We are a start-up selling night patrols of depots and business parks to guarding firms. We need a wheeled outdoor security patrol robot, and the first ones must soon be working with those firms' guards.

1. Build about 60 a year. Users' comments will change details, so keep money tied up in tooling low. This is a premium product: cost matters, but less than a missed patrol.
2. It follows set routes by itself on paved and gravel paths, often strewn with broken glass. It must reach 5 km/h on the level and manage slopes of 15 degrees.
3. It must pass a 0.9 m gate, be no longer than 1.4 m and no higher than 1.6 m, turn round within a path 1.7 m wide, and clear 100 mm of ground.
4. Mass: 130 kg, for our van's ramp.
5. It patrols for 7 hours on a 48 V battery, which our 48 V chargers must serve.
6. It watches by day and in darkness from at least 1 m above ground, all round without having to unwind, and from 40 degrees down to 70 degrees up. The view must turn at 25 degrees/s or faster.
7. People share the paths. If it runs into someone it must stop before it hurts them. It needs a stop button, and only a person may restart it.
8. People will also lean on it. A 200 N sideways push, on the body or at the height of its view, must do no damage, nor must a hand that twists the viewing head.
9. Guards must be able to push a dead robot out of the way.
10. It works outdoors at -10 to 45 °C, sealed to IP54.
11. A mechanic must reach the fuses and the battery without taking the body apart.
12. It carries each site's own radio aerials, which have magnet feet and change from site to site.

# The design

**What the patrol asks of the machine**

The parts add up to an estimated 149 kg, over the 130 kg asked, so I size the drive at 149 kg (1,462 N).

- 15 degree slope: 1,462 × sin 15° / 2 × 0.2 m = 38 N m a side.
- Turning on the spot, all friction sideways at 1.0: 1,462 × 0.282 / 0.664 × 0.2 = 124 N m a side, or about 136 N m with rolling and chain losses (estimate). This case sets the drive.
- A 200 N push at the 1.28 m view height: 256 N m at the ground.

**Decisions**

1. **Four fixed wheels, steered by skidding.** Front wheels steered by a mean 35 degrees on this 564 mm wheelbase would sweep a circle 3.0 m across at the bumper's corner. Skidding needs 1.47 m. Two driven wheels with castors also turn on the spot, but with half the weight on the driven wheels a 15 degree slope needs a friction of 0.54, against 0.27 with all four driven. The price of skidding is torque and tyre wear.

2. **Airless 400 mm tyres.** Glass can't puncture them. Two rings of holes through the rubber make them springy, and there is no other suspension.

3. **One motor a side, with a chain to the second axle.** Four motors would each have to be sized for the moment when one wheel has most of the grip; a chain sends the side's torque there.
   - Each side has a 48 V, 750 W motor and a 40:1 planetary reducer: 2.4 × 40 × 0.94 = 90 N m rated, 140 N m at the driver's 30 A.
   - At 3,000 rpm the wheels turn at 75 rpm, 1.57 m/s.
   - Motor, reducer and coupling reach 407 mm into a 490 mm tub, so the right motor sits at the front axle and the left one at the rear.
   - The whole 140 N m through the 38.6 mm sprocket radius pulls 3.6 kN, against 17.8 kN breaking load for an 08B chain.

4. **Axles that keep wheel load off the reducer.** Each 25 mm axle of 42CrMo4 runs in two 6205 bearings, 52 mm apart. If two diagonal wheels carry everything and slide sideways, the outer bearing takes 731 × (86.5 + 200) / 52 = 4.0 kN and the inner one 3.3 kN. The chain's full pull adds 3.6 × 82 / 52 = 5.7 kN on the inner one, nearly at right angles: about 6.6 kN, against 7.8 kN static. A jaw coupling (160 N m rated) joins axle and reducer.

5. **A welded steel tub as both chassis and enclosure.** A bolted profile frame would need separate sealed panels and would leave axle and reducer to be lined up by hand. Here 3 mm S355 side plates join a 1.5 mm S235 pan, and the axle holes and reducer seats are bored in line after welding. Four M6 screws of class 10.9 at 14 N m hold each reducer by friction: 4 × 11.7 kN × 0.15 × 0.05 m = 350 N m.

6. **One moving head on a fixed column.** Fixed thermal cameras with a 45 degree view would need eight to see all round. One zoom camera and one thermal camera, in two pods, share a pan and tilt head. The deck is only 580 mm high, so a 180 mm folded aluminium column lifts the tilt axis to 1,280 mm.

7. **Worm drives with slipping wheels.** A belt drive would need a brake to hold the pods without power. A single-start worm with a lead angle of 4.1 degrees holds by itself.
   - Each stepper gives 0.16 × 50 × 0.43 = 3.4 N m. Pods of about 4 kg, 30 mm out of balance, need 1.2 N m.
   - Each bronze wheel sits on a tolerance ring that slips at 6 N m: above the drive's 5 N m peak, and low enough to spare the teeth from a hand.
   - Backlash of 0.04 mm at 25 mm radius is 0.09 degrees.
   - A slip ring makes pan endless; tilt runs from -50 to +80 degrees.

8. **A folded shell with a steel panel.** A moulded cover would tie up a large tool for 60 a year. Four 2 mm aluminium panels are folded and welded, and change with a cutting file. The raised rear panel and its lid are 1 mm steel, so magnet feet hold.

9. **Contact safety by low speed.** The 12 mm of travel in the bumper strips suits 0.15 m/s, from which the robot stops in about 10 mm (estimate). Full speed is released only forward, and only while the ultrasonic sensors report 1.2 m clear. The lidar's hood is shut at the back, so reversing stays at 0.15 m/s. Stop button, strips and brake releases feed a two-channel safety controller. After a stop, a touch on a strip or a brake release only the reset button restarts the drives; backing away by itself after a touch would be a restart without a person. The price is that a brushed twig may halt a patrol, and that the robot stays against whatever it touched until someone resets it or releases the brakes. Neither is settled: the force left on a trapped person has to be worked out, with a release that needs no key, and the buyer asked whether a guard may reset it by radio.

10. **Battery below, fuses behind.** The motor brakes are held off at half voltage once open, which takes 6 W instead of 24 W: 1,536 Wh × 0.9 / 175 W = 7.9 h, against 7.1 h at full voltage. The battery is strapped on a floor hatch. Both fuse blocks, the contactor and the converters sit in a drawer that comes out under the shell's tail.

11. **Leads.** The drawer's leads have a loop, so it comes right out while connected. The head's leads leave the tub through a split entry, pass under the pedestal and rise inside the column; slack at the top lets the head be lifted and unplugged. Camera leads run through the hollow tilt shaft. One 26-pole plug joins shell and tub.

**Making sixty a year**

- Tub, shell, column, boxes, trays: laser cut, folded where needed; welded or screwed.
- Rims and head base: sand cast A356, then machined.
- Axles, hubs, housings, spindle, tilt shaft: turned; bearing seats on the shafts ground.
- Head housing and pod bodies: sawn from extrusions, then milled.
- Sensor bezels, lidar hood, air cowls: sintered nylon, painted.
- Tyres: compression moulded, 240 a year. Their mould, the extrusion dies and the casting patterns are the main tooling.
- Bought: motors, reducers, couplings, chains, bearings, worm wheels, steppers, battery, sensors, electronics.

**Putting it together**

1. Weld, bore and coat the tub; fit gear motors, axle units and chains.
2. Fit bumpers and brake releases, then electronics tray and power drawer.
3. Close the tub with its top plate; bolt on shell bearers, column, wheels and side boxes.
4. Plug in the column's leads and pass the charge socket's lead down for the battery, then shut the service cover.
5. Lower the wired shell over the column; fit the rear panel and aerials.
6. Bolt on the bench-built head, then its pods.
7. With the robot on stands, plug in the battery and raise it on a trolley jack.

**Check against the brief**

| Need | Verdict |
|---|---|
| 60 a year, little tooling, premium cost | Processes suit the volume; not costed. Tyre mould, dies and patterns have to be quoted in money and weeks, as the first robots are wanted soon |
| Own routes, gravel, glass | Lidar, satellite receiver and airless tyres fitted; the route software isn't in the model yet; to be tested |
| 5 km/h | Met: 1.57 m/s, 5.7 km/h |
| 15 degree slope | Met driving straight: 38 N m of 90 N m rated. Turning on the slope to be tested. A spin there takes 136 × cos 15° + 38 = 169 N m, over the 140 N m peak, so the route software must allow spins only up to 1.5 degrees of slope, where they take 136 × cos 1.5° + 146 × sin 1.5° = 140 N m. That leaves no margin on an estimate: stronger gear motors, and the curves they can drive on a slope, have to be worked out |
| 0.9 m gate | Met: 766 mm over the bumper's end plugs |
| 1.4 m long, 1.6 m high | Met: 1,256 mm; 1,420 mm with the pods tilted to their highest |
| Turn within 1.7 m | Met in size: 1.47 m. Torque to be tested |
| 100 mm clearance | Met: 125 mm under the battery straps' screws |
| 130 kg | Missed: about 149 kg (estimate). At least 19 kg must come off, besides what the scanner, the strips and stronger gear motors add, first by an aluminium tub and less rubber in the tyres. Whether these two are enough is still to be worked out, as are stiffness, weld strength, wear and the grip of the reducers' screws on aluminium |
| 7 hours, 48 V charging | 7.9 h on an estimated draw; to be tested. 1,536 Wh × 0.9 / 7 h = 197.5 W leaves 22.5 W for the scanner asked for below; with the motor brakes held off at full voltage it would be 2.5 W, less than a scanner takes. Capacity lost to cold and age isn't in these sums and has to be worked out. Whether the buyer's chargers suit a 51.2 V LiFePO4 battery is to be asked: their end voltage, current and plug |
| View from 1 m, day and night | Met: windows at 1.2 m when tilted fully down; zoom and thermal cameras |
| All round, -40 to +70 degrees, 25 degrees/s | Met: endless; -50 to +80; pan 40, tilt 30 degrees/s |
| Stop on contact | Missed at full speed, which rests on ultrasonic sensors without a safety rating, and at the flanks and the bumpers' ends, which have no strip. To be tested at 0.15 m/s on the bumpers' strips. A safety-rated outdoor laser scanner must release full speed instead, and the flanks and the bumpers' ends need strips, with spins slowed to suit them; where they go has to be worked out, and running time and mass again |
| Stop button, restart by a person | Met: after the stop button, a touch on a strip or a brake release the safety controller holds the stop until reset. A brushed twig may halt a patrol, which stays open |
| 200 N push, twisted head | To be tested; the worm wheels slip at 6 N m, but don't spare the tilt stops, whose pins need a sum first, as does the column's foot. On the level it won't tip: 256 N m against 1,462 N × 0.332 m = 485 N m |
| Push a dead robot | Key-locked brake releases fitted; effort to be tested |
| IP54, -10 to 45 °C | To be tested, once the two open 5 mm drains in the tub's floor have plugs that keep out dust and splashes |
| Fuses and battery | Met for both fuse blocks (eight screws) and the battery (twelve screws, stands and a jack). Reach to three 2 A fuses in the junction box under the deck is to be tested |
| Magnet-foot aerials | Met: they hold on the steel panel. A change also means lifting its lid to reach the plugs under the deck |

A spin turn uses nearly all of the 140 N m peak and exceeds the reducer's 120 N m rating in bursts. Before release its maker must confirm a peak rating that covers this, or a larger reducer must go in. A weak spot I accept: the computer can be reached only with head and shell off.

The model that follows has neither the scanner nor the added strips, and it has not been lightened. I hold back its release for the scanner and the added strips, for a way to free a trapped person, for the reducers' peak rating, for the drains' plugs, and for the mass, since an overloaded ramp could drop the robot.

design.py (build123d, millimetres) builds the pieces and their assembly, and ends with product, the parts list, where each made piece names the folder of its shop programs. Its other words: bodies: what moves as one, the first standing still; joins: how the copies of a body hold; joints: a tree, each at 0 in the pose drawn; couples: gears, screws, belts and cables; rolls: how it runs on the floor; cables: drawn only; order: each copy with the way it comes from, and how far; show: about six seconds of the product at work; along: threaded on before the wire is fixed; yearly: how many are made in a year; spec: the ratings, loads, sizes and flows of such a product; drives: what moves each axis; unit: two parts of one bought reducer or screw; tolerances: datums, sizes and fits that matter, by piece. Part 1 of 5:

FILE: design.py
"""Outdoor security patrol robot: a skid-steered base, a faceted shell, a column and a two-pod pan and tilt head."""

import math
from functools import cache

from build123d import *


UP, DOWN, AHEAD, BACK, LEFT, RIGHT = (0, 0, 1), (0, 0, -1), (1, 0, 0), (-1, 0, 0), (0, 1, 0), (0, -1, 0)
ON, UNDER = (Align.CENTER, Align.CENTER, Align.MIN), (Align.CENTER, Align.CENTER, Align.MAX)
BOTH = (1, -1)
PITCH = {3: 0.5, 4: 0.7, 5: 0.8, 6: 1, 8: 1.25, 10: 1.5}  # ISO metric coarse
CLEAR = {3: 3.4, 4: 4.5, 5: 5.5, 6: 6.6, 8: 9, 10: 11}  # ISO 273 medium
CLINCH = {3: (4.2, 6.3, 1.5), 4: (5.4, 7.9, 2), 5: (6.4, 8.7, 2), 6: (8.7, 11, 4)}  # self-clinching nuts: hole, body, height
STANDOFF_HOLE = {3: 4.2, 4: 7.1}  # self-clinching standoffs
SEAM, TACK_L = 0.2, 20  # root gap of a welded seam; length of a tack
EDGE_BREAK, RELIEF_L = 0.3, 8  # cut edges that a hand meets are broken; the short ones of a bend's relief stay square
FOAM_T, FOAM_GAP, SPACER_D = 3, 2, 12  # foam gaskets are squeezed by a third, down to a spacer on each screw
PIN_FIT, PIN_PLAY = 0.02, 0.03  # a pressed pin's hole is reamed so much under size, a locating one so much over


def at(point, way=UP, x=None):
    """A place whose z points along way: screws and holes go in against it."""
    return Location(Plane(point, x_dir=x, z_dir=way))


def polar(r, angle):
    return r * math.cos(math.radians(angle)), r * math.sin(math.radians(angle))


def circle_of(d, count, first=45):
    return [polar(d / 2, first + 360 * k / count) for k in range(count)]


def corners(x, y):
    return [(x, y), (-x, y), (-x, -y), (x, -y)]


def octagon(size, cut):
    a, b = size / 2, size / 2 - cut
    return [(a, b), (b, a), (-b, a), (-a, b), (-a, -b), (-b, -a), (b, -a), (a, -b)]


# ---------------------------------------------------------------- Chassis
WHEEL_X, AXLE_Z = 282, 200
TUB_X, TUB_Y, TUB_TOP = 450, 245, 448
FLOOR_X, FLOOR_Z, KNEE_Z = 340, 136, 270
SIDE_T, PAN_T, WELD_LAND = 3, 1.5, 4
FLOOR_TOP = FLOOR_Z + PAN_T
FLANGE_Y, FLANGE_SCREW_Y = 284, 266
PAN_LIP, LIP_SCREWS = 32, [(s * 433, y) for s in BOTH for y in (-133, 0, 133)]
BELLY_OPENING, BELLY_LAND, BELLY_T = (300, 344), 28, 3  # battery and drives come out below
BELLY_TOP = FLOOR_Z - FOAM_GAP
BELLY_SCREWS = corners(164, 186) + corners(164, 62) + corners(55, 186)
GUIDE_STUDS = [(s * BELLY_SCREWS[0][0], 0) for s in BOTH]  # they bring the hatch into line before its screws go in
WEB_T, WEB_X, WEB_TOP, WEB_CROWN, WEB_HOLE = 4, 205, 285, 260, 7  # the reducer's screw holes are ISO 273 coarse
TIE_X, TIE_SPAN = 72, (-28, 58)  # the tie from web to side plate, from the driven axle
VENT = (160, 68, 381)  # width, height and level of the opening behind each side box, for air and for a hand
LID_T, LID_X, LID_Y, LID_SKIRT, LID_GAP_X = 2, 452, 328, 24, 98
LID_TOP = TUB_TOP + FOAM_GAP + LID_T
COLUMN_X = -130
BEARER_X = (177, -415)
PEDESTAL_X = (0, 2 * COLUMN_X)
LID_SCREW_X = sorted({s * x for s in BOTH for x in BEARER_X + PEDESTAL_X})
ENTRY_AT, ENTRY_HOLE, ENTRY_PORTS, ENTRY_LEADS = (-322, -110), 50, circle_of(28, 6, 0), (4, 4, 3.5, 3, 5, 2.5)  # split cable entry under the deck's hatch
TIE_HOLE, TIE_FOOT, LEAD_TIE, HARNESS_TIE = 6.4, 2.5, (-200, -304, 15), (-10, 60, 29)  # push-mount cable ties: x, y and the bundle's diameter
SERVICE_X, SERVICE_OPENING, SERVICE_LAND = 222, (340, 400), 24  # covered opening over computer, drivers and boards
SERVICE_SCREWS = corners(182, 70) + [(91 * k, s * 212) for s in BOTH for k in range(-2, 3)]
SHELL_SOCKET_X, SHELL_SOCKET_D = -335, 27  # M27 flange socket for all of the shell's leads, under the deck's hatch
BEARER_T, BEARER_W, BEARER_Y = 2, 66, 244
BEARER_SCREWS = [(0, 0), (0, 200), (0, -200)]
ARCH_WEB_X, ARCH_WEB_OPENING = 28, [(228, 0), (228, 20), (190, 84)]  # web in each bearer; half widths and heights of its opening
PEDESTAL_T, PEDESTAL_H, PEDESTAL_CROWN, PEDESTAL_FOOT = 4, 42, 106, 148
BATTERY = (216, 330, 160)
STRAP_T, STRAP_W, STRAP_FOOT, STRAP_LIP, PAD_T, PAD_GAP = 3, 40, 30, 24, 10, 7
STRAP_Y = BATTERY[1] / 2 + 1 - STRAP_T - STRAP_W / 2
STRAP_SCREW_X, BATTERY_Z = BATTERY[0] / 2 + 21, BELLY_TOP + PAD_GAP
TRAY_T, TRAY_X, TRAY_Y, TRAY_TOP, TRAY_LIPS = 2, (-215, 392), 234, 345, (15, 20)  # the sides are turned up, the ends down
LUG, LUG_X, LUG_SCREW_Y = (30, 34, 4), (-190, 150, 365), 220  # the tray lies on six lugs
TRAY_GROMMET, GROMMET_BORE = (-20, 15), 42
EDGE_GLAND = (-212, 290)  # y and z of the bumper lead's gland in each end wall
RELEASE_AT = (212, 290)  # y and z of a brake's release pull in each end wall

# Power drawer in the rear wall
DRAWER_OPENING, DRAWER_Z = (326, 92), 346
DOOR_T, DOOR_LAND, DOOR_GRIP, DOOR_SCREWS = 3, 20, (80, 26), corners(165, 56) + corners(55, 56)
DRAWER_T, DRAWER_Y, DRAWER_NOSE, DRAWER_SIDE = 2, 158, -246, 30  # inside
DRAWER_TOP = DRAWER_Z - DRAWER_OPENING[1] / 2 + 2 + DRAWER_T
HARNESS_Z, HARNESS_HOLE, HARNESS_TAB = TRAY_TOP + TIE_FOOT + HARNESS_TIE[2] / 2, 36, 54  # its leads leave through a grommet in a tab
RUNNER_T, RUNNER_X, RUNNER_FLANGE, RUNNER_PLAY = 1.5, (-385, -220), 16, 1.5

# Side boxes
BOX_T, BOX_X, BOX_Y, BOX_CUT, BOX_FOOT = 2, 88, 362, 26, 26
BOX_BOTTOM, BOX_SHOULDER, BOX_TOP = 324, 438, 506
BOX_BACK, BOX_LIP = TUB_Y + FOAM_GAP, 21
BOX_SCREWS = [(x, VENT[2] + z) for x, z in corners(BOX_X + 15, 36)]
INLET_Z, INLET_HOLE, INLET_SCREWS = 478, 30, corners(20, 15)
ISOLATOR, ISOLATOR_Z, ISOLATOR_SCREWS = (48, 55), 392, corners(18, 18)  # square and depth
FAN, FAN_H, FAN_Y, FAN_BORE = 60, 25, 310, 56
FAN_SCREWS = [(25, 25), (-25, -25)]
COWL_D, COWL_H, COWL_WALL = 82, 92, 3
COWL_FLANGE, COWL_SCREWS = 16, [(34, 0), (-34, 0)]

# Bumpers
BAR, BAR_L, BAR_X, BAR_WALL = (20, 40), 760, 602, 2  # as wide as the robot
BAR_Z = (182, 222)  # front, rear
EDGE = (16, 30)
BUMPER_T, ARM_SHIM = 4, 2  # the welded bumper goes over its brackets with room, which shims fill
BRACKET_OUTLINE = [(395, 278), (435, 278), (457, 300), (510, 300), (545, 212), (585, 212), (585, 332), (540, 332), (510, 385), (468, 385), (435, 418), (395, 418)]
BRACKET_BOLTS = [(415, 298), (415, 398)]
ARM_OUTLINE = [(530, 10), (555, -47), (575, -47), (BAR_X - BAR[0] / 2, -24), (BAR_X - BAR[0] / 2, 28), (606, 60), (585, 112), (538, 112)]
ARM_BOLT_X, ARM_BOLT_Z = 565, (50, 90)

# ---------------------------------------------------------------- Wheel and axle; z runs outward from the tub's side
# Turned profiles are (diameter, z) or (diameter, z, chamfer).
AXLE_BEARING = (25, 52, 15, 33.6)  # 6205-2RS C3: bore, outside, width, inner ring
AXLE_BEARING_Z, AXLE_SEAT, JOURNAL = (-7, 45), 51.99, 25.01  # 52 K7 and 25 k6
AXLE_SEAL, AXLE_SEAL_Z = (40, 52, 7), 61.5  # DIN 3760
SPIGOT_D, HOUSING_FLANGE, HOUSING_BOLTS = 86, 10, circle_of(110, 4, 30)
HOUSING_OUT = [(SPIGOT_D - 0.05, -8, 1), (SPIGOT_D - 0.05, 0), (128, 0, 0.5), (128, HOUSING_FLANGE, 1), (64, HOUSING_FLANGE, 4), (64, 69, 1)]
HOUSING_IN = [(AXLE_SEAT, -8, 0.5), (AXLE_SEAT, 8), (45, 8), (45, 44.8), (AXLE_SEAT, 44.8), (AXLE_SEAT, 69, 0.5)]
AXLE_THREAD, AXLE_PITCH, AXLE_NUT_H = 24, 1.5, 12
AXLE_OUT = [(20, -77, 1), (20, -47), (AXLE_THREAD, -47, 1), (AXLE_THREAD, -34), (21.5, -34), (21.5, -31), (JOURNAL, -31, 0.5), (JOURNAL, 8), (31, 8), (31, 45),
            (JOURNAL, 45), (JOURNAL, 99, 0.5), (21.5, 99), (21.5, 102), (AXLE_THREAD, 102), (AXLE_THREAD, 116, 1)]
KEYS = {"hub": (8, 7, 32, 25, 4, 81), "sprocket": (8, 7, 22, 25, 4, -19), "coupling": (6, 6, 28, 20, 3.5, -62)}  # DIN 6885: width, height, length, shaft, depth, z
HUB_FACE, HUB_END, HUB_PILOT = 93, 101, 56
WHEEL_BOLTS = circle_of(100, 4)
HUB_OUT = [(31, 60), (31, 61), (40, 61, 0.5), (40, 71), (46, 71, 1), (46, 83, 3), (120, 83, 1), (120, HUB_FACE, 0.5), (HUB_PILOT - 0.1, HUB_FACE), (HUB_PILOT - 0.1, HUB_END, 1)]
HUB_IN = [(25, 60, 0.5), (25, HUB_END, 0.5)]
RIM_D, BEAD_D, RIM_BACK, RIM_FRONT, RIM_LIP = 282, 254, 51, 123, 4  # 10 inch rim
SPOKE_BACK, SPOKE_FACE, BOLT_SEAT, BOLT_POCKET = 108, 120, 106, 27
BARREL_D, RIM_BOSS_D = 244, 124
RIM_OUT = [(RIM_D, RIM_BACK, 0.5), (RIM_D, RIM_BACK + RIM_LIP), (BEAD_D, RIM_BACK + RIM_LIP), (BEAD_D, RIM_FRONT - RIM_LIP), (RIM_D, RIM_FRONT - RIM_LIP), (RIM_D, RIM_FRONT, 0.5)]
RIM_DISH = [(RIM_D - 12, RIM_FRONT), (RIM_D - 18, SPOKE_FACE), (HUB_PILOT, SPOKE_FACE, 0.5), (HUB_PILOT, HUB_FACE, 1)]
RIM_UNDERSIDE = [(RIM_BOSS_D, HUB_FACE), (RIM_BOSS_D + 8, SPOKE_BACK, 3), (BARREL_D - 3, SPOKE_BACK, 3), (BARREL_D + 1, RIM_BACK)]
WINDOW_R, WINDOW_SIDE = (69, 117), [(63, 29), (76, 30), (110, 41)]
SPOKE_SLOT, SPOKE_SLOT_W = [(52, 19), (77, 20.5), (109, 30.5)], 8
CAP_OUT = [(HUB_PILOT + 0.09, 110, 0.5), (HUB_PILOT + 0.09, SPOKE_FACE), (62, SPOKE_FACE), (62, 123), (52, 126)]
CAP_IN = [(50, 110), (50, 121)]
TYRE_D, TYRE_W, TYRE_SHOULDER, TYRE_CROWN, TYRE_BORE = 400, 80, 368, 2, BEAD_D - 6
TYRE_Z = (RIM_BACK + RIM_FRONT) / 2
TYRE_HOLES, TYRE_BIG, TYRE_SMALL = 20, (29, 161), (10, 175)  # diameter and radius of each ring of holes
TREAD_GROOVES, TREAD_GROOVE_R = (-13, 13), 2.5
LINK, ROLLER_D, TEETH = 12.7, 8.5, 19  # ISO 606 08B-1
SPROCKET_R, SPROCKET_D, SEAT_R, FLANK = LINK / 2 / math.sin(math.pi / TEETH), 82, 4.4, 25
SPROCKET_Z, SPROCKET_W = -33, 7
SPROCKET_OUT = [(SPROCKET_D, SPROCKET_Z, 0.5), (SPROCKET_D, SPROCKET_Z + SPROCKET_W, 0.5), (44, SPROCKET_Z + SPROCKET_W), (44, -9, 1), (31, -9), (31, AXLE_BEARING_Z[0])]
SPROCKET_IN = [(25, SPROCKET_Z, 0.5), (25, AXLE_BEARING_Z[0], 0.5)]
CHAIN_Z, CHAIN_LIFT, PLATE_H = SPROCKET_Z + SPROCKET_W / 2, 28, 11.8
SHOE, SHOE_R, SHOE_SCREW_X = (80, 44, 36), 90, 24  # chain tensioner under the upper run
SHOE_Y = SPROCKET_R + CHAIN_LIFT - PLATE_H / 2
SHOE_SCREW_Y = SHOE_Y - 30
SHOE_TRAVEL, SLEEVE_D, SHOE_PLATE, SHOE_COVER = (62, -4), 14, (70, 20, 8), (72, 146, 2)  # the travel takes up two pitches
COUPLING_D, COUPLING_BOSS, COUPLING_HUB, COUPLING_GAP, COUPLING_Z = 65, 48, 35, 20, -92  # jaw coupling size 28
REDUCER_Z, REDUCER_L, REDUCER_PILOT, REDUCER_SCREWS, RATIO = -142, 110, 80, circle_of(100, 4), 40  # size 90 planetary
INPUT_CLAMP = at((3, 14, 13 - REDUCER_L), AHEAD)  # screw of the reducer's clamping hub
MOTOR_Z, MOTOR_SQUARE, MOTOR_L, MOTOR_PILOT, MOTOR_SCREWS = REDUCER_Z - REDUCER_L, 80, 155, 70, circle_of(90, 4)

# ---------------------------------------------------------------- Shell
SHELL_T, DECK_Z = 2, 580
WAIST_Y, WAIST_Z, HEM_Y, HEM_Z = 365, 510, 345, 452
NOTCH_X, NOTCH_KNEE, NOTCH_TOP_X = 96, 480, 72


def skirt(x, z):
    """A point of the lower flank, which leans in from the waist."""
    return (x, WAIST_Y - (WAIST_Z - z) * (WAIST_Y - HEM_Y) / (WAIST_Z - HEM_Z), z)


DECK_REAR, DECK_SHOULDER, DECK_NOSE = (-458, 335, DECK_Z), (222, 335, DECK_Z), (448, 180, DECK_Z)
WAIST_REAR, WAIST_FRONT = skirt(-183, WAIST_Z), skirt(197, WAIST_Z)
HIP, FIN, FIN_END = skirt(-450, 488), skirt(-516, HEM_Z), skirt(-506, 415)
TAIL = (FIN[0], 300, HEM_Z)
BEAK, CHIN = skirt(512, 459), skirt(460, 414)
ARCH_X = (-494, 436)
BROW_X, BROW_Z = 496, 528
CHEEK = (Vector(DECK_NOSE) - Vector(DECK_SHOULDER)).cross(Vector(BEAK) - Vector(DECK_SHOULDER))
BROW = (BROW_X, DECK_SHOULDER[1] - (CHEEK.X * (BROW_X - DECK_SHOULDER[0]) + CHEEK.Z * (BROW_Z - DECK_Z)) / CHEEK.Y, BROW_Z)
SHELL_INSIDE = (0, 0, 470)
PANEL_T, PANEL_TOP, PANEL_EDGE = 1, 607, DECK_Z + 1.2
PANEL_BASE, PANEL_FLAT = [(-456, 332), (-112, 332), (66, 0)], [(-424, 268), (-130, 268)]
PANEL_FLAT_NOSE = 36
PANEL_SCREWS = [(x, s * y) for s in BOTH for x, y in ((-375, 238), (-155, 238), (-375, 80))]
HATCH = (-305, 100, 380)  # middle, length and width of the opening under the lid
WHIP_H, STUB_H = 335, 215
WHIP_AT, SIDE_WHIP_AT, STUB_AT, LEAD_GLAND_AT = (-347, 10), (-400, -308), (-222, 236), (-275, 130)
LIDAR_X, LIDAR_D, LIDAR_H = 368, 103, 72
HOOD_D, HOOD_H, HOOD_WINDOW, HOOD_BACK, HOOD_BACK_W = 118, 80, (7, 55), 76, 64
LIDAR_LEAD_X, LIDAR_LEAD_D = 221, 6  # its lead lies on the deck as far as a grommet
HOOD_SCREWS, LIDAR_PINS = [(-66, 22), (-66, -22)], [(0, 44), (0, -44)]
SEAT, SEAT_T = (128, 110), 4
SONAR, SONAR_BEZEL, SONAR_FACE, SONAR_SCREW_X = (42, 22, 12), (62, 32), 22, 26
SONAR_LEAN, FRONT_SONAR_LEAN, REAR_SONAR_LEAN = 19, 23, 34.5  # those at the sides look level, those at the ends 10 degrees down
CAMERA, CAMERA_BEZEL, CAMERA_FACE, CAMERA_LEAN, CAMERA_SCREW_X = (28, 28, 14), (48, 44), 26, 23, 19
REAR_HOOD = (70, 64, 10)  # width, height, and how far its middle stands over the camera
SENSOR_LEAD_HOLE, LEAD_HOLE, TAPPING_PILOT, TAPPING_HOLE = 9, 14, 2.4, 3.4
CAMERA_LEAD_HOLE = 18  # passes an RJ45 plug and the converter in the lead
LAMP, LAMP_X = (76, 18, 4), 146
GRILLE, SPEAKER_D, SPEAKER_SCREW_X = (200, 64, 16), 56, 42
STOP_HOLE = 22.5  # IEC 60947-5-1 mounting hole

# ---------------------------------------------------------------- Column
COLUMN, COLUMN_CUT, COLUMN_T, COLUMN_TOP, COLUMN_PLATE_T = 180, 18, 3, 1066, 8
FOOT, FOOT_BOLTS = (196, 250), [(x, s * 110) for s in BOTH for x in (-70, 0, 70)]
FOOT_Z = LID_TOP + PEDESTAL_H
COLUMN_L = COLUMN_TOP - FOOT_Z - 2 * COLUMN_PLATE_T
BAND, BAND_CUT, BAND_H, BAND_WALL = 186, 18, 32, 8
HEAD_BOLTS = corners(68, 68)
HEAD_SOCKET_AT, HEAD_SOCKET_D = (45, -25), 23  # M23 flange socket


def socket_hole(d):
    return d - 3


def socket_screws(d):
    return corners(d / 2 + 1, d / 2 + 1)


# ---------------------------------------------------------------- Head; z is measured from the tilt axis
TILT_Z, PAN_POSE, TILT_POSE, TILT_RANGE = 1280, 110, 19, (-50, 80)
BASE_Z = COLUMN_TOP + BAND_H - TILT_Z
BASE_FLANGE, BASE_FLANGE_T, BASE_CORNER, BASE_TOP = 180, 10, 20, -101
BASE_CONE = (162, 134)
SPINDLE_SEAT, WELL_T, SPINDLE_PILOT, SPINDLE_SCREWS = -150, 8, 22, circle_of(40, 4)
V_RING = (64, 79, 7)  # V-65A: 9 wide when free, 7 as fitted
SEAL_FACE = BASE_TOP + 1 - V_RING[2]
BASE_WELL = [(86, BASE_TOP, 0.5), (86, SEAL_FACE), (62, SEAL_FACE, 0.5), (62, SPINDLE_SEAT), (SPINDLE_PILOT, SPINDLE_SEAT, 0.5), (SPINDLE_PILOT, SPINDLE_SEAT - WELL_T)]
GUTTER_W, GUTTER_R, WELL_DRAIN_D, WELL_DRAIN_AT = 4, (43, 73), 3, (0, 29)  # drains of the seal's recess and of the well
BASE_HOLLOW = [(70, SPINDLE_SEAT - WELL_T), (76, -116, 3), (124, -116, 4), (150, BASE_Z)]
HEAD_BEARING, HEAD_SEAT = (20, 32, 7, 23.8), 31.98  # 6804 in 32 N7
CASE_X, CASE_Y, CASE_TOP, CASE_BOTTOM = 76, 70, 74, -76
CASE_R, CASE_WALL, CASE_FLOOR = (32, 25), 4, 8
FLOOR = CASE_BOTTOM + CASE_FLOOR
BOSS_D, BOSS_H = 44, 6  # bearing boss on the floor and on each end plate
PORT_D, CASE_RIB_D = 10, 12  # screw ports of the extrusions
CASE_SCREWS = [(s * 62, 61) for s in BOTH] + [(s * 64, -64) for s in BOTH]
CASE_DOWELS = [(s * 70, -8) for s in BOTH]
CASE_CAP_D, CASE_CAP_T, CASE_CAP_SCREWS = 138, 3, circle_of(74, 4)  # round crown on the case; it comes off for greasing the worms
CASE_PORT_D, CAP_GASKET_D = 60, 85
PAN_BEARING_Z = (-136, FLOOR + BOSS_H - HEAD_BEARING[2])
NECK_D, NECK_SCREWS, NECK_SEAT = 130, corners(34, 34), CASE_BOTTOM - 9
NECK_TOP, NECK_FLAT = CASE_BOTTOM + 4.5, CASE_X - CASE_R[1] + 0.3  # its rim rises into the case's round lower corners
NECK_OUT = [(BOSS_D, PAN_BEARING_Z[0], 1), (BOSS_D, SEAL_FACE + 1), (66, SEAL_FACE + 1, 0.5), (66, BASE_TOP + 1), (NECK_D, BASE_TOP + 1, 1), (NECK_D, NECK_TOP), (BOSS_D - 0.05, NECK_TOP), (BOSS_D - 0.05, FLOOR + BOSS_H, 1)]
NECK_IN = [(HEAD_SEAT, PAN_BEARING_Z[0], 0.5), (HEAD_SEAT, PAN_BEARING_Z[0] + 7), (28, PAN_BEARING_Z[0] + 7), (28, PAN_BEARING_Z[1]), (HEAD_SEAT, PAN_BEARING_Z[1]), (HEAD_SEAT, FLOOR + BOSS_H, 0.5)]
MODULE, WHEEL_TEETH, WORM_D, WHEEL_D, PRESSURE_ANGLE, BACKLASH = 1, 50, 14, 53, 20, 0.04
WORM_Y, WORM_H, WHEEL_FACE = (WHEEL_TEETH * MODULE + WORM_D) / 2, 22, 10  # from the wheel's axis; over the mounting face
WHEEL_BOTTOM, WHEEL_TOP, WHEEL_SET_H = WORM_H - WHEEL_FACE / 2, WORM_H + WHEEL_FACE / 2, 11.5
CLUTCH, CIRCLIP = (32, 34, 8), (30.3, 37.5, 1.5)  # each wheel sits on a tolerance ring, which slips at 6 N m, behind a DIN 471 circlip
WHEEL_HUB_D, WHEEL_HUB_TOP = CLUTCH[0] - 0.04, WHEEL_TOP + 2.5
HOME_R, HOME_ANGLE = 19.5, 165  # the mark in the hub's flange lies under its sensor when the pods are level
WHEEL_OUT = [(WHEEL_D, WHEEL_BOTTOM), (WHEEL_D, WHEEL_TOP)]
WHEEL_IN = [(CLUTCH[0], WHEEL_BOTTOM, 0.3), (CLUTCH[0], WHEEL_TOP - CLUTCH[2]), (CLUTCH[1], WHEEL_TOP - CLUTCH[2]), (CLUTCH[1], WHEEL_TOP, 0.3)]
CIRCLIP_GROOVE = (WHEEL_BOTTOM - CIRCLIP[2] - 0.1, WHEEL_BOTTOM)
WHEEL_HUB_OUT = [(23.5, BOSS_H), (23.5, BOSS_H + 1), (WHEEL_HUB_D, BOSS_H + 1, 0.8), (WHEEL_HUB_D, CIRCLIP_GROOVE[0]), *[(CIRCLIP[0], z) for z in CIRCLIP_GROOVE], (WHEEL_HUB_D, CIRCLIP_GROOVE[1]),
                 (WHEEL_HUB_D, WHEEL_TOP), (45, WHEEL_TOP), (45, WHEEL_HUB_TOP)]
HUB_PLAY = 0.03
WHEEL_HUB_BORE, TILT_END_D = HEAD_BEARING[0] + HUB_PLAY, HEAD_BEARING[0] - HUB_PLAY  # the wheel's hub is reamed 20 F7, since it passes over a bearing's seat; the shaft's ends are 20 f7
WHEEL_HUB_IN = [(WHEEL_HUB_BORE, BOSS_H, 0.3), (WHEEL_HUB_BORE, WHEEL_HUB_TOP, 0.5)]
SHAFT_FLAT, SHAFT_BORE, FLAT_L = 9.5, 12.5, 8
SPINDLE_TOP, SPINDLE_PITCH = FLOOR + WHEEL_HUB_TOP + 8, 1
SPINDLE_OUT = [(SPINDLE_PILOT - 0.05, SPINDLE_SEAT - 5, 0.5), (SPINDLE_PILOT - 0.05, SPINDLE_SEAT), (54, SPINDLE_SEAT, 0.5), (54, SPINDLE_SEAT + 8, 0.5), (23.5, SPINDLE_SEAT + 8), (23.5, PAN_BEARING_Z[0]),
               (20, PAN_BEARING_Z[0]), (20, FLOOR + WHEEL_HUB_TOP - 2), (18.4, FLOOR + WHEEL_HUB_TOP - 2), (18.4, FLOOR + WHEEL_HUB_TOP), (20, FLOOR + WHEEL_HUB_TOP), (20, SPINDLE_TOP, 0.7)]
SPINDLE_IN = [(SHAFT_BORE, SPINDLE_SEAT - 5), (SHAFT_BORE, SPINDLE_TOP)]
WORM_BEARING, WORM_SEAT, WORM_WAY = (10, 22, 6, 13.8), 21.985, 19  # 6900 in 22 N7 takes the thrust both ways; the stepper carries the worm's other end
MOUNT_FAR, MOUNT_NEAR, MOUNT_BASE, MOUNT_FAR_H = (-29, -20), (25, 32), 8, 38  # walls of the worm mount
MOUNT_SCREWS, HOME_SCREWS = [(-10, 46), (16, 46)], [(sum(MOUNT_FAR) / 2, y) for y in (24, 44)]
MOUNT_DOWELS, DOWEL_DEPTH = [(sum(wall) / 2, 48) for wall in (MOUNT_FAR, MOUNT_NEAR)], 7  # they take the worm's thrust
MESH_TRAVEL = (-0.3, 3)  # the dowels run in slots: the mount slides into mesh, and is screwed tight at the backlash
RETAINER, RETAINER_AT, RETAINER_SCREWS = (32, 33, 2), (-2, -3.5), [(-12, 9), (3, -15), (-12, -10)]  # about the worm's axis
STEPPER, STEPPER_L, STEPPER_PILOT, STEPPER_SCREWS = 42, 34, 22, corners(15.5, 15.5)  # NEMA 17
STEPPER_FIXINGS = [STEPPER_SCREWS[k] for k in (0, 1, 3)]  # the mount's base lies over the fourth hole
WORM_L, WORM_SET_Z, WORM_SOCKET, WORM_SHOULDER = 22, 20, 16, MOUNT_FAR[0] + WORM_BEARING[2]
WORM_OUT = [(10, MOUNT_FAR[0] + 0.2, 0.4), (10, WORM_SHOULDER), (12.5, WORM_SHOULDER), (12.5, -16), (11, -16), (11, -WORM_L / 2), (WORM_D + 2 * MODULE, -WORM_L / 2), (WORM_D + 2 * MODULE, WORM_L / 2),
            (11, WORM_L / 2), (11, 16), (12.5, 16), (12.5, MOUNT_NEAR[0] - 1, 0.4)]
GASKET_T, GASKET_GAP = 1, 0.8
CAP_SKIRT, CAP_SADDLE_R = 12, CASE_R[0] + GASKET_GAP
END_T, END_PAD_D, END_DOWEL_DEPTH = 8, 7, 5.5  # each end plate seats on the case by a pad at each screw, through the gasket
FLOATING_SEAT, WAVE_WASHER, WAVE_GAP = 32.03, (27.5, 31.6, 0.3), 0.8  # the board's end of the tilt shaft floats in 32 F7, before a wave washer
END_Y = CASE_Y + GASKET_GAP
TILT_SEAL = (20, 30, 5)  # DIN 3760
STOP_R, STOP_PIN, STOP_W, STOP_DEPTH, STOP_SPARE = 23, 5, 6, 4, 2
POD_Y, POD_W, POD_H, POD_L, POD_R, POD_WALL, POD_HUB_WALL = 140, 108, 102, 190, 12, 3, 4
POD_RIB, POD_SCREWS, SHIELD_SCREW_X = (16, 3.5), corners(46, 43), 55
POD_FACE = POD_Y - POD_W / 2
POD_HUB_D, POD_HUB_SCREWS, POD_SET_Z, POD_SEAT = 30, circle_of(44, 4), 16, 22  # the shaft's end bears on a shoulder in the hub
POD_FLANGE_D, HUB_RING, HUB_GROOVE = 64, (56, 2), (2.5, 1.55)  # O-ring in the hub's flange, round its screws and pin; width and depth of its groove
SHAFT_RING, SHAFT_GROOVE, SHAFT_RING_Y = (17.5, 1.5), (17.7, 2), POD_FACE + 4  # O-ring between shaft and hub; diameter and width of its groove
POD_VENT, HEATER = (6, 0.75), (48, 55, 0.3)  # thread of the membrane vent under each pod; foil heater on each window
POD_HUB_OUT = [(POD_HUB_D - 0.05, -4, 0.5), (POD_HUB_D - 0.05, POD_HUB_WALL), (POD_FLANGE_D, POD_HUB_WALL), (POD_FLANGE_D, 10, 0.5), (34, 10), (34, POD_SEAT + 2, 0.5)]
POD_HUB_IN = [(20, -4, 1), (20, POD_SEAT), (15, POD_SEAT), (15, POD_SEAT + 2, 0.5)]
TILT_END, TILT_STEP = POD_FACE + POD_SEAT, END_Y + END_T + 1
TILT_OUT = [(TILT_END_D, -TILT_END, 1), (TILT_END_D, -TILT_STEP), (20, -TILT_STEP), (20, WHEEL_HUB_TOP - END_Y), (23.5, WHEEL_HUB_TOP - END_Y), (23.5, END_Y - BOSS_H), (20, END_Y - BOSS_H),
            (20, TILT_STEP), (TILT_END_D, TILT_STEP), (TILT_END_D, TILT_END, 1)]
SHAFT_GROOVES = [(s * SHAFT_RING_Y - SHAFT_GROOVE[1] / 2, s * SHAFT_RING_Y + SHAFT_GROOVE[1] / 2) for s in BOTH]
TILT_IN = [(SHAFT_BORE, -TILT_END), (SHAFT_BORE, TILT_END)]
TILT_LEAD_HOLE = 12
REAR_CAP_T, FRONT_CAP_T, PANE_D, PANE_T, APERTURE = 5, 8, 66, 3, 56
SHIELD_T, SHIELD_X, SHIELD_DROP, SHIELD_R = 1.5, (-106, 128), 30, 12
SLED_T, SLED_X, SLED_TOP, SLED_CROWN, SLED_FOOT = 1.5, (-45, 80), -30, 20, 38
SLED_SCREWS, MODULE_SCREWS = corners(30, 30), [(28, 0), (52, 0)]
HEAD_BOARD, HEAD_BOARD_AT, HEAD_BOARD_SCREWS, POST_H = (100, 42), (0, 45), corners(45.5, 16.5), 10
MAIN_BOARD, MAIN_BOARD_AT, MAIN_BOARD_SCREWS, BOARD_T = (136, 84), (128, -153), corners(63, 37), 1.6
MAIN_PLUGS = {name: (16 * (k % 7 - 3), 34 * (1 if k < 7 else -1)) for k, name in enumerate(
    ("supply", "safety", "sonars", "battery", "computer", "left driver", "right driver", "contactor", "precharge", "left brake", "right brake", "left fan", "right fan", "lamps"))} | {"stop": (-58, -13)}
HEAD_PLUGS = {"supply": (-31.5, 15), "pan motor": (-14, 15), "tilt motor": (3, 15), "pan home": (19, 15), "tilt home": (33, 15), "zoom": (-34, -15), "thermal": (-23, -15)}

# Bought units: size, fins, sockets, and where each copy stands (x, y, turn). Those of tray and drawer have ears, those of the shell hang under the deck; all are fastened from above
TRAY_UNITS = {"Computer": ((200, 150, 55), 11, 8, [(265, 118, 0)]),
              "Motor driver": ((150, 90, 34), 6, 6, [(294, -150, 180), (294, -45, 180)]),
              "Safety controller": ((128, 70, 40), 0, 15, [(128, -55, 0)]),
              "Brake resistor": ((215, 60, 30), 4, 1, [(-88, -175, 180)]),
              "Inertial unit": ((44, 44, 22), 0, 1, [(100, 20, 0)]),
              "Amplifier": ((90, 56, 26), 4, 3, [(95, 130, 90)])}
DRAWER_UNITS = {"Fuse block": ((110, 50, 30), 0, 5, [(-418, -82, 90)]),
                "Branch fuse block": ((130, 50, 30), 0, 7, [(-418, 72, 90)]),
                "Contactor": ((80, 56, 46), 0, 7, [(-357, -102, 90)]),
                "Precharge relay": ((70, 40, 26), 0, 3, [(-357, 2, 90)]),
                "Brake chopper": ((70, 50, 26), 0, 3, [(-357, 102, 90)]),
                "Converter 24 V": ((110, 70, 36), 5, 2, [(-286, -87, -90)]),
                "Converter 12 V": ((110, 70, 36), 5, 2, [(-286, 87, -90)])}
SHELL_UNITS = {"Ethernet switch": ((160, 70, 28), 0, 9, [(-160, 140, 0)]),
               "Junction box": ((170, 50, 30), 0, 12, [(-160, 205, 0)]),
               "Sonar controller": ((160, 56, 24), 0, 10, [(-160, -135, 180)]),
               "Router": ((110, 72, 28), 0, 4, [(-300, -235, 0)]),
               "Satellite receiver": ((90, 66, 26), 0, 3, [(-300, 235, 180)])}
UNITS = TRAY_UNITS | DRAWER_UNITS | SHELL_UNITS
SOCKET, SOCKET_PITCH, EAR, EAR_T = (12, 10, 6), 16, 12, 3


def unit_screws(name):
    (length, width, _), *_ = UNITS[name]
    holes = corners(length / 2 + (-9 if name in SHELL_UNITS else EAR / 2), width / 2 - 9)
    return holes if length > 140 else holes[::2]


def unit_places(name):
    if name in SHELL_UNITS:
        return [Pos(x, y, DECK_Z - SHELL_T) * Rot(0, 0, turn) * Rot(180, 0, 0) for x, y, turn in UNITS[name][3]]
    return [Pos(x, y, TRAY_TOP if name in TRAY_UNITS else DRAWER_TOP) * Rot(0, 0, turn) for x, y, turn in UNITS[name][3]]


def unit_sockets(name):
    """A row along one edge, and what doesn't fit there along the other."""
    (length, width, height), _, count, _ = UNITS[name]
    first = min(count, length // SOCKET_PITCH)
    return [((k - (n - 1) / 2) * SOCKET_PITCH, s * (8 - width / 2), height) for s, n in zip(BOTH, (first, count - first)) for k in range(n)]


# ---------------------------------------------------------------- Frames and places
HALF_TURN = [Location(), Rot(0, 0, 180)]
SIDES = [turn * at((0, -TUB_Y, AXLE_Z), RIGHT, AHEAD) for turn in HALF_TURN]  # right, left
AXLES = [side * Pos(s * WHEEL_X, 0, 0) for side in SIDES for s in BOTH]  # right front, right rear, left rear, left front
WHEELS = [axle * Rot(0, 0, -360 / TEETH * (k % 2)) for k, axle in enumerate(AXLES)]
DRIVES = AXLES[::2]
BUMPERS = [turn * Pos(0, 0, z) for turn, z in zip(HALF_TURN, BAR_Z)]
MAST = Pos(COLUMN_X, 0, 0)
HEAD = Pos(COLUMN_X, 0, TILT_Z)
PAN = HEAD * Rot(0, 0, PAN_POSE)
TILT = PAN * Rot(0, -TILT_POSE, 0)
PAN_MOUNT = Pos(0, 0, FLOOR) * Rot(0, 0, 90)
MOUNTS = [PAN * PAN_MOUNT, PAN * at((0, -END_Y, 0), LEFT, BACK)]  # pan, tilt
END_PLATES = [MOUNTS[1], PAN * at((0, END_Y, 0), RIGHT, AHEAD)]
WORM_AXIS = at((0, WORM_Y, WORM_H), AHEAD, UP)
WHEEL_TURN = (0, -TILT_POSE)  # where each worm wheel's set screws point, from its mount's x
WORM_WHEELS = [mount * Rot(0, 0, turn) for mount, turn in zip(MOUNTS, WHEEL_TURN)]
WORM_AXES = [mount * WORM_AXIS for mount in MOUNTS]
WORMS = [axis * Rot(0, 0, WHEEL_TEETH * turn - 90) for axis, turn in zip(WORM_AXES, WHEEL_TURN)]
SPINDLE = PAN * Rot(0, 0, 90)
TILT_SHAFT = TILT * at((0, 0, 0), LEFT, AHEAD)
PODS = [TILT * Pos(0, s * POD_Y, 0) for s in BOTH]  # left, right
POD_BODIES = [pod * turn for pod, turn in zip(PODS, HALF_TURN)]
POD_HUB = at((0, -POD_W / 2, 0), LEFT, BACK)
POD_FRONT, POD_REAR = at((POD_L / 2 + GASKET_GAP, 0, 0), AHEAD, LEFT), at((-POD_L / 2 - GASKET_GAP, 0, 0), BACK, RIGHT)


def on_slope(top, bottom, z, y=0):
    """A place on a facet that runs across the robot from one corner down to another."""
    x = top[0] + (bottom[0] - top[0]) * (top[2] - z) / (top[2] - bottom[2])
    out = math.copysign(1, x)
    return at((x, y, z), (out * (top[2] - bottom[2]), 0, abs(bottom[0] - top[0])), (0, out, 0))


def on_skirt(x, z, s):
    return at((x, s * skirt(x, z)[1], z), (0, s * (WAIST_Z - HEM_Z), HEM_Y - WAIST_Y), (s, 0, 0))


def on_flank(s):
    return at((0, s * (DECK_REAR[1] + WAIST_Y) / 2, (DECK_Z + WAIST_Z) / 2), (0, s * (DECK_Z - WAIST_Z), WAIST_Y - DECK_REAR[1]), (-s, 0, 0))


SIDE_SONARS = [on_skirt(x, 485, s) for s in BOTH for x in (226, -226)]
END_SONARS = [on_slope(BROW, BEAK, 494, s * 170) for s in BOTH] + [on_slope(DECK_REAR, TAIL, 490, s * 165) for s in BOTH]
SONARS = SIDE_SONARS + END_SONARS
CAMERAS = [on_flank(1), on_flank(-1), on_slope(BROW, BEAK, 494), on_slope(DECK_REAR, TAIL, 558)]
LAMPS = [on_skirt(x, 484, s) for s in BOTH for x in (LAMP_X, -LAMP_X)]
SPEAKER = on_slope(DECK_REAR, TAIL, 494)
RESET_BUTTON, STOP_BUTTON = (on_slope(DECK_REAR, TAIL, 492, s * 250) for s in BOTH)
LIDAR = Pos(LIDAR_X, 0, DECK_Z)
PANEL_LID_TOP = PANEL_TOP + PANEL_T
PANEL_RISE = PANEL_TOP - PANEL_EDGE
PANEL_SLOPE = math.degrees(math.atan2(PANEL_RISE, PANEL_BASE[0][1] - PANEL_FLAT[0][1]))
SIDE_WHIP = Pos(*SIDE_WHIP_AT, PANEL_EDGE + (PANEL_BASE[0][1] + SIDE_WHIP_AT[1]) * math.tan(math.radians(PANEL_SLOPE))) * Rot(PANEL_SLOPE, 0, 0)
PANEL_FLAT_X = PANEL_FLAT[1][0] + (PANEL_FLAT[1][1] - PANEL_FLAT_NOSE) * (PANEL_BASE[2][0] - PANEL_BASE[1][0]) / PANEL_BASE[1][1]
PUCK = at((PANEL_FLAT_X, 0, PANEL_TOP), (PANEL_RISE, 0, PANEL_BASE[2][0] - PANEL_FLAT_X), LEFT) * Pos(0, -22, 0)
DECK_SCREWS = [(BEARER_X[0] + x, y) for x, y in BEARER_SCREWS] + [(BEARER_X[1] + x, y) for x, y in BEARER_SCREWS[1:]]


# ---------------------------------------------------------------- Features that many pieces share
def edges_of(points):
    return list(zip(points, [*points[1:], points[0]]))


def chamfered(profile):
    """A turned profile as (diameter, z), with each listed chamfer cut off its corner."""
    points, out = [Vector(p[0] / 2, p[1]) for p in profile], []
    for k, p in enumerate(profile):
        near = (points[k - 1], points[(k + 1) % len(points)])
        out += [points[k] + (q - points[k]).normalized() * p[2] for q in near] if len(p) > 2 else [points[k]]
    return [(2 * p.X, p.Y) for p in out]


def closed(outside, inside=()):
    """The whole half section of a turned piece; what has no bore closes on the axis."""
    inside = list(inside) or [(0, outside[0][1])]
    if inside[-1][1] < outside[-1][1]:
        inside += [(0, inside[-1][1])] * bool(inside[-1][0]) + [(0, outside[-1][1])]
    return chamfered([*outside, *inside[::-1]])


def outline(points, plane=Plane.XY, radius=0):
    with BuildSketch(plane) as sketch:
        with BuildLine():
            Polyline(*points, close=True)
        make_face()
        if radius:
            fillet(sketch.vertices(), radius)
    return sketch.sketch


def half_section(profile):
    return outline([(d / 2, z) for d, z in profile], Plane.XZ)


def rounded(width, height, radius, plane=Plane.XY):
    with BuildSketch(plane) as sketch:
        RectangleRounded(width, height, radius)
    return sketch.sketch


def gasket(outside, inside, screws, radius=6):
    """A foam frame at its free thickness, with a hole for each screw's spacer."""
    with BuildPart() as part:
        with BuildSketch():
            RectangleRounded(*outside, radius)
            RectangleRounded(*inside, radius, mode=Mode.SUBTRACT)
            with Locations(*screws):
                Circle(SPACER_D / 2, mode=Mode.SUBTRACT)
        extrude(amount=FOAM_T)
    return part.part


def on_level(points, z, way=UP):
    return [at((x, y, z), way) for x, y in points]


def holes(places, d, depth):
    with Locations(*places):
        Cylinder(d / 2, depth, align=UNDER, mode=Mode.SUBTRACT)


def blind_threads(places, d, depth):
    """Tapped holes, with the core drilled two pitches deeper."""
    holes(places, d, depth)
    holes(places, d - PITCH[d], depth + 2 * PITCH[d])


def countersunk(places, d, depth):
    holes(places, CLEAR[d], depth)
    with Locations(*places):
        Cone(1, 1.12 * d + 0.1, 1.12 * d - 0.9, align=UNDER, mode=Mode.SUBTRACT)


def disc(d, z0, z1, mode=Mode.ADD):
    with Locations((0, 0, min(z0, z1))):
        Cylinder(d / 2, abs(z1 - z0), align=ON, mode=mode)


def block(x0, x1, y0, y1, z0, z1, mode=Mode.ADD):
    with Locations(((x0 + x1) / 2, (y0 + y1) / 2, (z0 + z1) / 2)):
        Box(abs(x1 - x0), abs(y1 - y0), abs(z1 - z0), mode=mode)


def keyway(key):
    """The hub's keyway for a DIN 6885 key, along +x."""
    width, height, _, shaft, depth, z = KEYS[key]
    block(0, shaft / 2 - depth + height + 0.3, -width / 2, width / 2, z - 60, z + 60, Mode.SUBTRACT)


def normal_of(points):
    return sum((a.cross(b) for a, b in edges_of(points)), Vector()).normalized()


def in_line(first, second):
    """Whether two edges lie on one line and overlap."""
    (a, b), way = first, (first[1] - first[0]).normalized()
    start, end = sorted((p - a).dot(way) for p in second)
    return all((p - a).cross(way).length < 0.001 for p in second) and min(end, (b - a).length) - max(start, 0) > 1


def folded(facets, t, inside, beside=(), radius=None):
    """Sheet metal: a base facet and flanges, each bent about its first edge. The corners lie on the face that looks away from inside.
    Edges that meet another facet, or one of those beside the piece, are set back for a weld."""
    radius = radius or t

    def outward(points):
        points = [Vector(p) for p in points]
        return points if normal_of(points).dot(points[0] - Vector(inside)) > 0 else points[::-1]

    faces, bends = [outward(facets[0])], []
    for points in ([Vector(p) for p in facet] for facet in facets[1:]):
        parent, k, (a, b) = next((i, k, edge) for i, face in enumerate(faces) for k, edge in enumerate(edges_of(face)) if in_line(edge, points[:2]))
        bends.append((parent, k, len(faces)))
        faces.append(points if (points[1] - points[0]).dot(b - a) < 0 else [points[1], points[0], *points[:1:-1]])
    everything = faces + [outward(facet) for facet in beside]

    def fold(i, k, j):
        """The angle from facet i to facet j at edge k, and whether the corner is an outside one."""
        (a, b), n, m = edges_of(faces[i])[k], normal_of(faces[i]), normal_of(everything[j])
        return n.get_angle(m), n.cross(m).dot(b - a) > 0

    def setback(i, k):
        for j in [c for p, e, c in bends if (p, e) == (i, k)] + [p for p, _, c in bends if (c, 0) == (i, k)]:
            angle, convex = fold(i, k, j)
            return (radius + t * convex) * math.tan(math.radians(angle / 2))
        for j, other in enumerate(everything):
            if j != i and any(in_line(edges_of(faces[i])[k], edge) for edge in edges_of(other)):
                angle, convex = fold(i, k, j)
                return t * convex * math.tan(math.radians(angle / 2)) + SEAM / (1 if j < len(faces) else 4)
        return 0

    flats = []
    for i, face in enumerate(faces):
        inward = [(normal_of(face).cross(b - a).normalized(), setback(i, k)) for k, (a, b) in enumerate(edges_of(face))]
        flats.append([p + (m * (s - m.dot(n) * u) + n * (u - m.dot(n) * s)) / (1 - m.dot(n) ** 2) for p, (m, s), (n, u) in zip(face, inward[-1:] + inward, inward)])
    with BuildPart() as sheet:
        for flat in flats:
            extrude(Face(Wire.make_polygon(flat)), t, dir=-normal_of(flat))
        for i, k, j in bends:
            (a, b), n, (angle, convex) = edges_of(flats[i])[k], normal_of(faces[i]), fold(i, k, j)
            way = (b - a).normalized()
            start, end = sorted((p - a).dot(way) for p in flats[j][:2])
            p, q = a + way * max(start, 0), a + way * min(end, (b - a).length)
            revolve(Face(Wire.make_polygon([p, q, q - n * t, p - n * t])), Axis(p - n * (radius + t) if convex else p + n * radius, way if convex else -way), angle)
    return sheet.part


def sheet_side(part, first):
    """The area of the side of a folded sheet that the face first lies on, and its cut edges."""
    owners, side, rim = {}, [first], []
    for face in part.faces():
        for edge in face.edges():
            owners.setdefault(edge, []).append(face)
    for face in side:
        for edge in face.edges():
            other = next(owner for owner in owners[edge] if owner != face)
            if other.normal_at(edge @ 0.5).dot(face.normal_at(edge @ 0.5)) < 0.999:
                rim.append(edge)
            elif other not in side:
                side.append(other)
    return sum(face.area for face in side), rim


def break_edges(part, size, square=lambda edge, inner: False):
    """Breaks the outline and the openings of a sheet piece on both sides. Round holes stay square, for clinch nuts and screw heads; size 0 leaves all as the laser cuts it."""
    if size:
        sides = sorted((sheet_side(part, face) for face in part.faces().sort_by(SortBy.AREA)[-2:]), key=lambda side: side[0])
        chamfer([edge for (_, rim), inner in zip(sides, (True, False)) for edge in rim if edge.length > RELIEF_L and not edge.is_closed and not square(edge, inner)], size)


def strip(line, start, end, point, first=0):
    """The facets of a piece whose bends are all parallel: its section line, from start to end along them; segment first stays flat."""
    pairs = list(zip(line, line[1:]))
    ordered = pairs[first:] + [(b, a) for a, b in pairs[:first]][::-1]
    return [[point(a, start), point(a, end), point(b, end), point(b, start)] for a, b in ordered]


def along_x(p, x):
    return (x, *p)


def along_y(p, y):
    return (p[0], y, p[1])


def along_z(p, z):
    return (*p, z)


def hat(crown, foot, top, bottom, t):
    """The section line of a hat, on its upper face."""
    return [(-foot, bottom + t), (-crown, bottom + t), (-crown, top), (crown, top), (crown, bottom + t), (foot, bottom + t)]


def skirted(x, y, top, drop, gap):
    """The facets of a plate whose long edges are turned down, but for a gap in the middle."""
    return [[(a, b, top) for a, b in corners(x, y)], *[[(a * gap, b * y, top), (a * x, b * y, top), (a * x, b * y, top - drop), (a * gap, b * y, top - drop)] for a in BOTH for b in BOTH]]


def other_side(*points):
    return [(x, -y, z) for x, y, z in points]


# ---------------------------------------------------------------- Chassis
def on_side(points, out=0):
    """Places on the outer face of the left side plate."""
    return [at((x, TUB_Y + out, z), LEFT) for x, z in points]


BUMPER_BOLTS = [(s * x, z) for s in BOTH for x, z in BRACKET_BOLTS]
TRAY_SCREWS = [(x, s * LUG_SCREW_Y) for s in BOTH for x in LUG_X]
STRAP_SCREWS = corners(STRAP_SCREW_X, STRAP_Y)
LID_SCREWS = [(x, s * FLANGE_SCREW_Y) for x in LID_SCREW_X for s in BOTH] + LIP_SCREWS
BELLY = tuple(size + 2 * BELLY_LAND for size in BELLY_OPENING)

GLAND_PLACE, RELEASE_PLACE = at((TUB_X, *EDGE_GLAND), AHEAD), at((TUB_X, *RELEASE_AT), AHEAD, LEFT)
SERVICE, SERVICE_SIZE = Pos(SERVICE_X, 0, LID_TOP), tuple(size + 2 * SERVICE_LAND for size in SERVICE_OPENING)
SHELL_SOCKET = Pos(SHELL_SOCKET_X, 0, LID_TOP) * Rot(0, 0, -90)
HOUSING_HOLES = [(s * WHEEL_X - a, AXLE_Z + b) for s in BOTH for a, b in HOUSING_BOLTS]
DRIVER_HOLES = [(-WHEEL_X - a, AXLE_Z + b) for a, b in REDUCER_SCREWS]  # a driver reaches the reducer's screws through them, and the axle's housing covers them
DOOR, DOOR_SIZE = at((-TUB_X, 0, DRAWER_Z), BACK, RIGHT), tuple(size + 2 * DOOR_LAND for size in DRAWER_OPENING)
HARNESS_GROMMET = at((DRAWER_NOSE + DRAWER_T, 0, HARNESS_Z), AHEAD)


def make_side_plate(edge_break=EDGE_BREAK):
    """The axles' holes are bored after welding. Its lower edge takes a jack."""
    x, under = TUB_X + WELD_LAND, TUB_TOP - SIDE_T
    edge = [(x, under), (x, KNEE_Z - WELD_LAND / 2), (FLOOR_X + WELD_LAND / 2, FLOOR_Z - WELD_LAND)]
    wall = [along_y(p, TUB_Y) for p in edge + [(-a, z) for a, z in edge[::-1]]]
    flange = [(-x, TUB_Y, under), (x, TUB_Y, under), (x, FLANGE_Y, under), (-x, FLANGE_Y, under)]
    with BuildPart() as part:
        add(folded([wall, flange], SIDE_T, (0, 0, AXLE_Z)))
        holes(on_side([(s * WHEEL_X, AXLE_Z) for s in BOTH]), SPIGOT_D, SIDE_T)
        holes(on_side(HOUSING_HOLES + DRIVER_HOLES), CLEAR[8], SIDE_T)
        holes(on_side(BUMPER_BOLTS), CLEAR[10], SIDE_T)
        holes(on_side(BOX_SCREWS), CLINCH[5][0], SIDE_T)
        holes(on_level([(a, FLANGE_SCREW_Y) for a in LID_SCREW_X], TUB_TOP), CLINCH[6][0], SIDE_T)
        with BuildSketch(Plane.XZ.offset(-TUB_Y)):
            with Locations((0, VENT[2])):
                RectangleRounded(VENT[0], VENT[1], 6)
            with Locations(*[(s * SHOE_SCREW_X, AXLE_Z + SHOE_SCREW_Y + sum(SHOE_TRAVEL) / 2) for s in BOTH]):
                SlotCenterToCenter(SHOE_TRAVEL[0] - SHOE_TRAVEL[1], CLEAR[8], rotation=90)  # the chain is tensioned in these
        extrude(amount=SIDE_T, mode=Mode.SUBTRACT)
        break_edges(part, edge_break)
    return part.part


def make_belly_pan():
    half = [(FLOOR_X, FLOOR_Z), (TUB_X, KNEE_Z), (TUB_X, TUB_TOP), (TUB_X - PAN_LIP, TUB_TOP)]
    with BuildPart() as part:
        add(folded(strip([(-x, z) for x, z in half[::-1]] + half, SIDE_T - TUB_Y, TUB_Y - SIDE_T, along_y, 3), PAN_T, (0, 0, AXLE_Z)))
        extrude(rounded(*BELLY_OPENING, 6, Plane.XY.offset(FLOOR_Z)), PAN_T, mode=Mode.SUBTRACT)
        holes(on_level(BELLY_SCREWS, FLOOR_TOP) + on_level(LIP_SCREWS, TUB_TOP), CLINCH[6][0], PAN_T)
        holes([turn * place for turn in HALF_TURN for place in (GLAND_PLACE, RELEASE_PLACE)], 12.4, PAN_T)
        holes(on_level(GUIDE_STUDS, FLOOR_TOP), 6, PAN_T)
        extrude(rounded(*DRAWER_OPENING, 6, Plane(DOOR)), -PAN_T, mode=Mode.SUBTRACT)
        holes([DOOR * Pos(*p) for p in DOOR_SCREWS], CLINCH[5][0], PAN_T)
        holes(on_level([(s * 195, 0) for s in BOTH], FLOOR_TOP), 5, PAN_T)  # drains
    return part.part


def make_belly_hatch(edge_break=EDGE_BREAK):
    """Carries the battery."""
    with BuildPart() as part:
        extrude(rounded(*BELLY, 6), -BELLY_T)
        holes(on_level(BELLY_SCREWS, 0), 7.5, BELLY_T)
        holes(on_level(STRAP_SCREWS, 0), CLINCH[6][0], BELLY_T)
        holes(on_level(GUIDE_STUDS, 0), 5, BELLY_T)
        break_edges(part, edge_break)
    return part.part


def make_hatch_gasket():
    with BuildPart() as part:
        add(gasket(BELLY, BELLY_OPENING, BELLY_SCREWS))
        holes(on_level(GUIDE_STUDS, FOAM_T), 6, FOAM_T)
    return part.part


def make_tub_gasket():
    return gasket((2 * (TUB_X - 2 * PAN_T), 2 * FLANGE_Y - 4), (2 * (TUB_X - PAN_LIP), 2 * (TUB_Y + SIDE_T)), LID_SCREWS)


def make_motor_web():
    """Carries a reducer, and stiffens the end of the pan; in the frame of the driven axle. After welding it is bored in line with the side plate."""
    slope = math.atan2(KNEE_Z - FLOOR_Z, TUB_X - FLOOR_X)
    heel, knee = FLOOR_X - PAN_T * math.tan(slope / 2), KNEE_Z + PAN_T * math.tan((math.pi / 2 - slope) / 2)
    edge = [(WEB_X, FLOOR_TOP), (heel, FLOOR_TOP), (TUB_X - PAN_T, knee), (TUB_X - PAN_T, WEB_TOP), (WEB_X + 120, WEB_CROWN), (WEB_X + 35, WEB_CROWN)]
    with BuildPart() as part:
        extrude(outline([(x - WHEEL_X, z - AXLE_Z) for x, z in edge]), WEB_T, dir=UP)
        holes(on_level([(x - WHEEL_X, z - AXLE_Z) for x, z in edge[1:3]], WEB_T), 12, WEB_T)  # clear of the pan's bends
        holes([Pos(0, 0, WEB_T)], REDUCER_PILOT, WEB_T)
        with BuildSketch():
            with PolarLocations(math.hypot(*REDUCER_SCREWS[0]), 4, 45):
                Circle(WEB_HOLE / 2)
        extrude(amount=WEB_T, mode=Mode.SUBTRACT)
    return part.part


def make_web_tie():
    """Joins a motor web to its side plate, so that reducer and axle move as one; in the frame of the driven axle."""
    with BuildPart() as part:
        block(TIE_X, TIE_X + WEB_T, *TIE_SPAN, REDUCER_Z + WEB_T, -SIDE_T)
    return part.part


def make_tray_lug():
    """Its screw is the z axis."""
    width, length, t = LUG
    wall = TUB_Y - SIDE_T - LUG_SCREW_Y
    with BuildPart() as part:
        block(-width / 2, width / 2, wall - length, wall, -t, 0)
        fillet(part.edges().filter_by(Axis.Z).group_by(Axis.Y)[0], 6)
        holes([Location()], 5, t)
    return part.part


def unit_screw_places(names):
    """On the upper face of tray, drawer or deck."""
    return [place * (at((x, y, -SHELL_T), DOWN) if name in SHELL_UNITS else Pos(x, y)) for name in names for place in unit_places(name) for x, y in unit_screws(name)]


def make_top_plate(edge_break=EDGE_BREAK):
    """Closes the tub, and keeps the tyres' spray out of the shell."""
    with BuildPart() as part:
        add(folded(skirted(LID_X, LID_Y, LID_TOP, LID_SKIRT, LID_GAP_X), LID_T, (0, 0, 0)))
        holes(on_level(LID_SCREWS, LID_TOP), 7.5, LID_T)
        holes(on_level([ENTRY_AT], LID_TOP), ENTRY_HOLE, LID_T)
        holes(on_level([LEAD_TIE[:2]], LID_TOP), TIE_HOLE, LID_T)
        extrude(rounded(*SERVICE_OPENING, 6, Plane(SERVICE)), -LID_T, mode=Mode.SUBTRACT)
        holes([SERVICE * Pos(*p) for p in SERVICE_SCREWS], CLINCH[5][0], LID_T)
        holes([SHELL_SOCKET], socket_hole(SHELL_SOCKET_D), LID_T)
        holes([SHELL_SOCKET * Pos(*p) for p in socket_screws(SHELL_SOCKET_D)], CLINCH[3][0], LID_T)
        break_edges(part, edge_break, lambda edge, inner: edge.bounding_box().size.Z > LID_T)  # the skirts' short ends run into their bends
    return part.part


def make_service_cover(edge_break=EDGE_BREAK):
    """The head's four bolts free head and band, and the shell lifts off over the column; then it slides out forward."""
    with BuildPart() as part:
        extrude(rounded(*SERVICE_SIZE, 6), LID_T)
        holes(on_level(SERVICE_SCREWS, LID_T), 6.5, LID_T)
        break_edges(part, edge_break)
    return part.part


def make_service_gasket():
    return gasket(SERVICE_SIZE, SERVICE_OPENING, SERVICE_SCREWS)
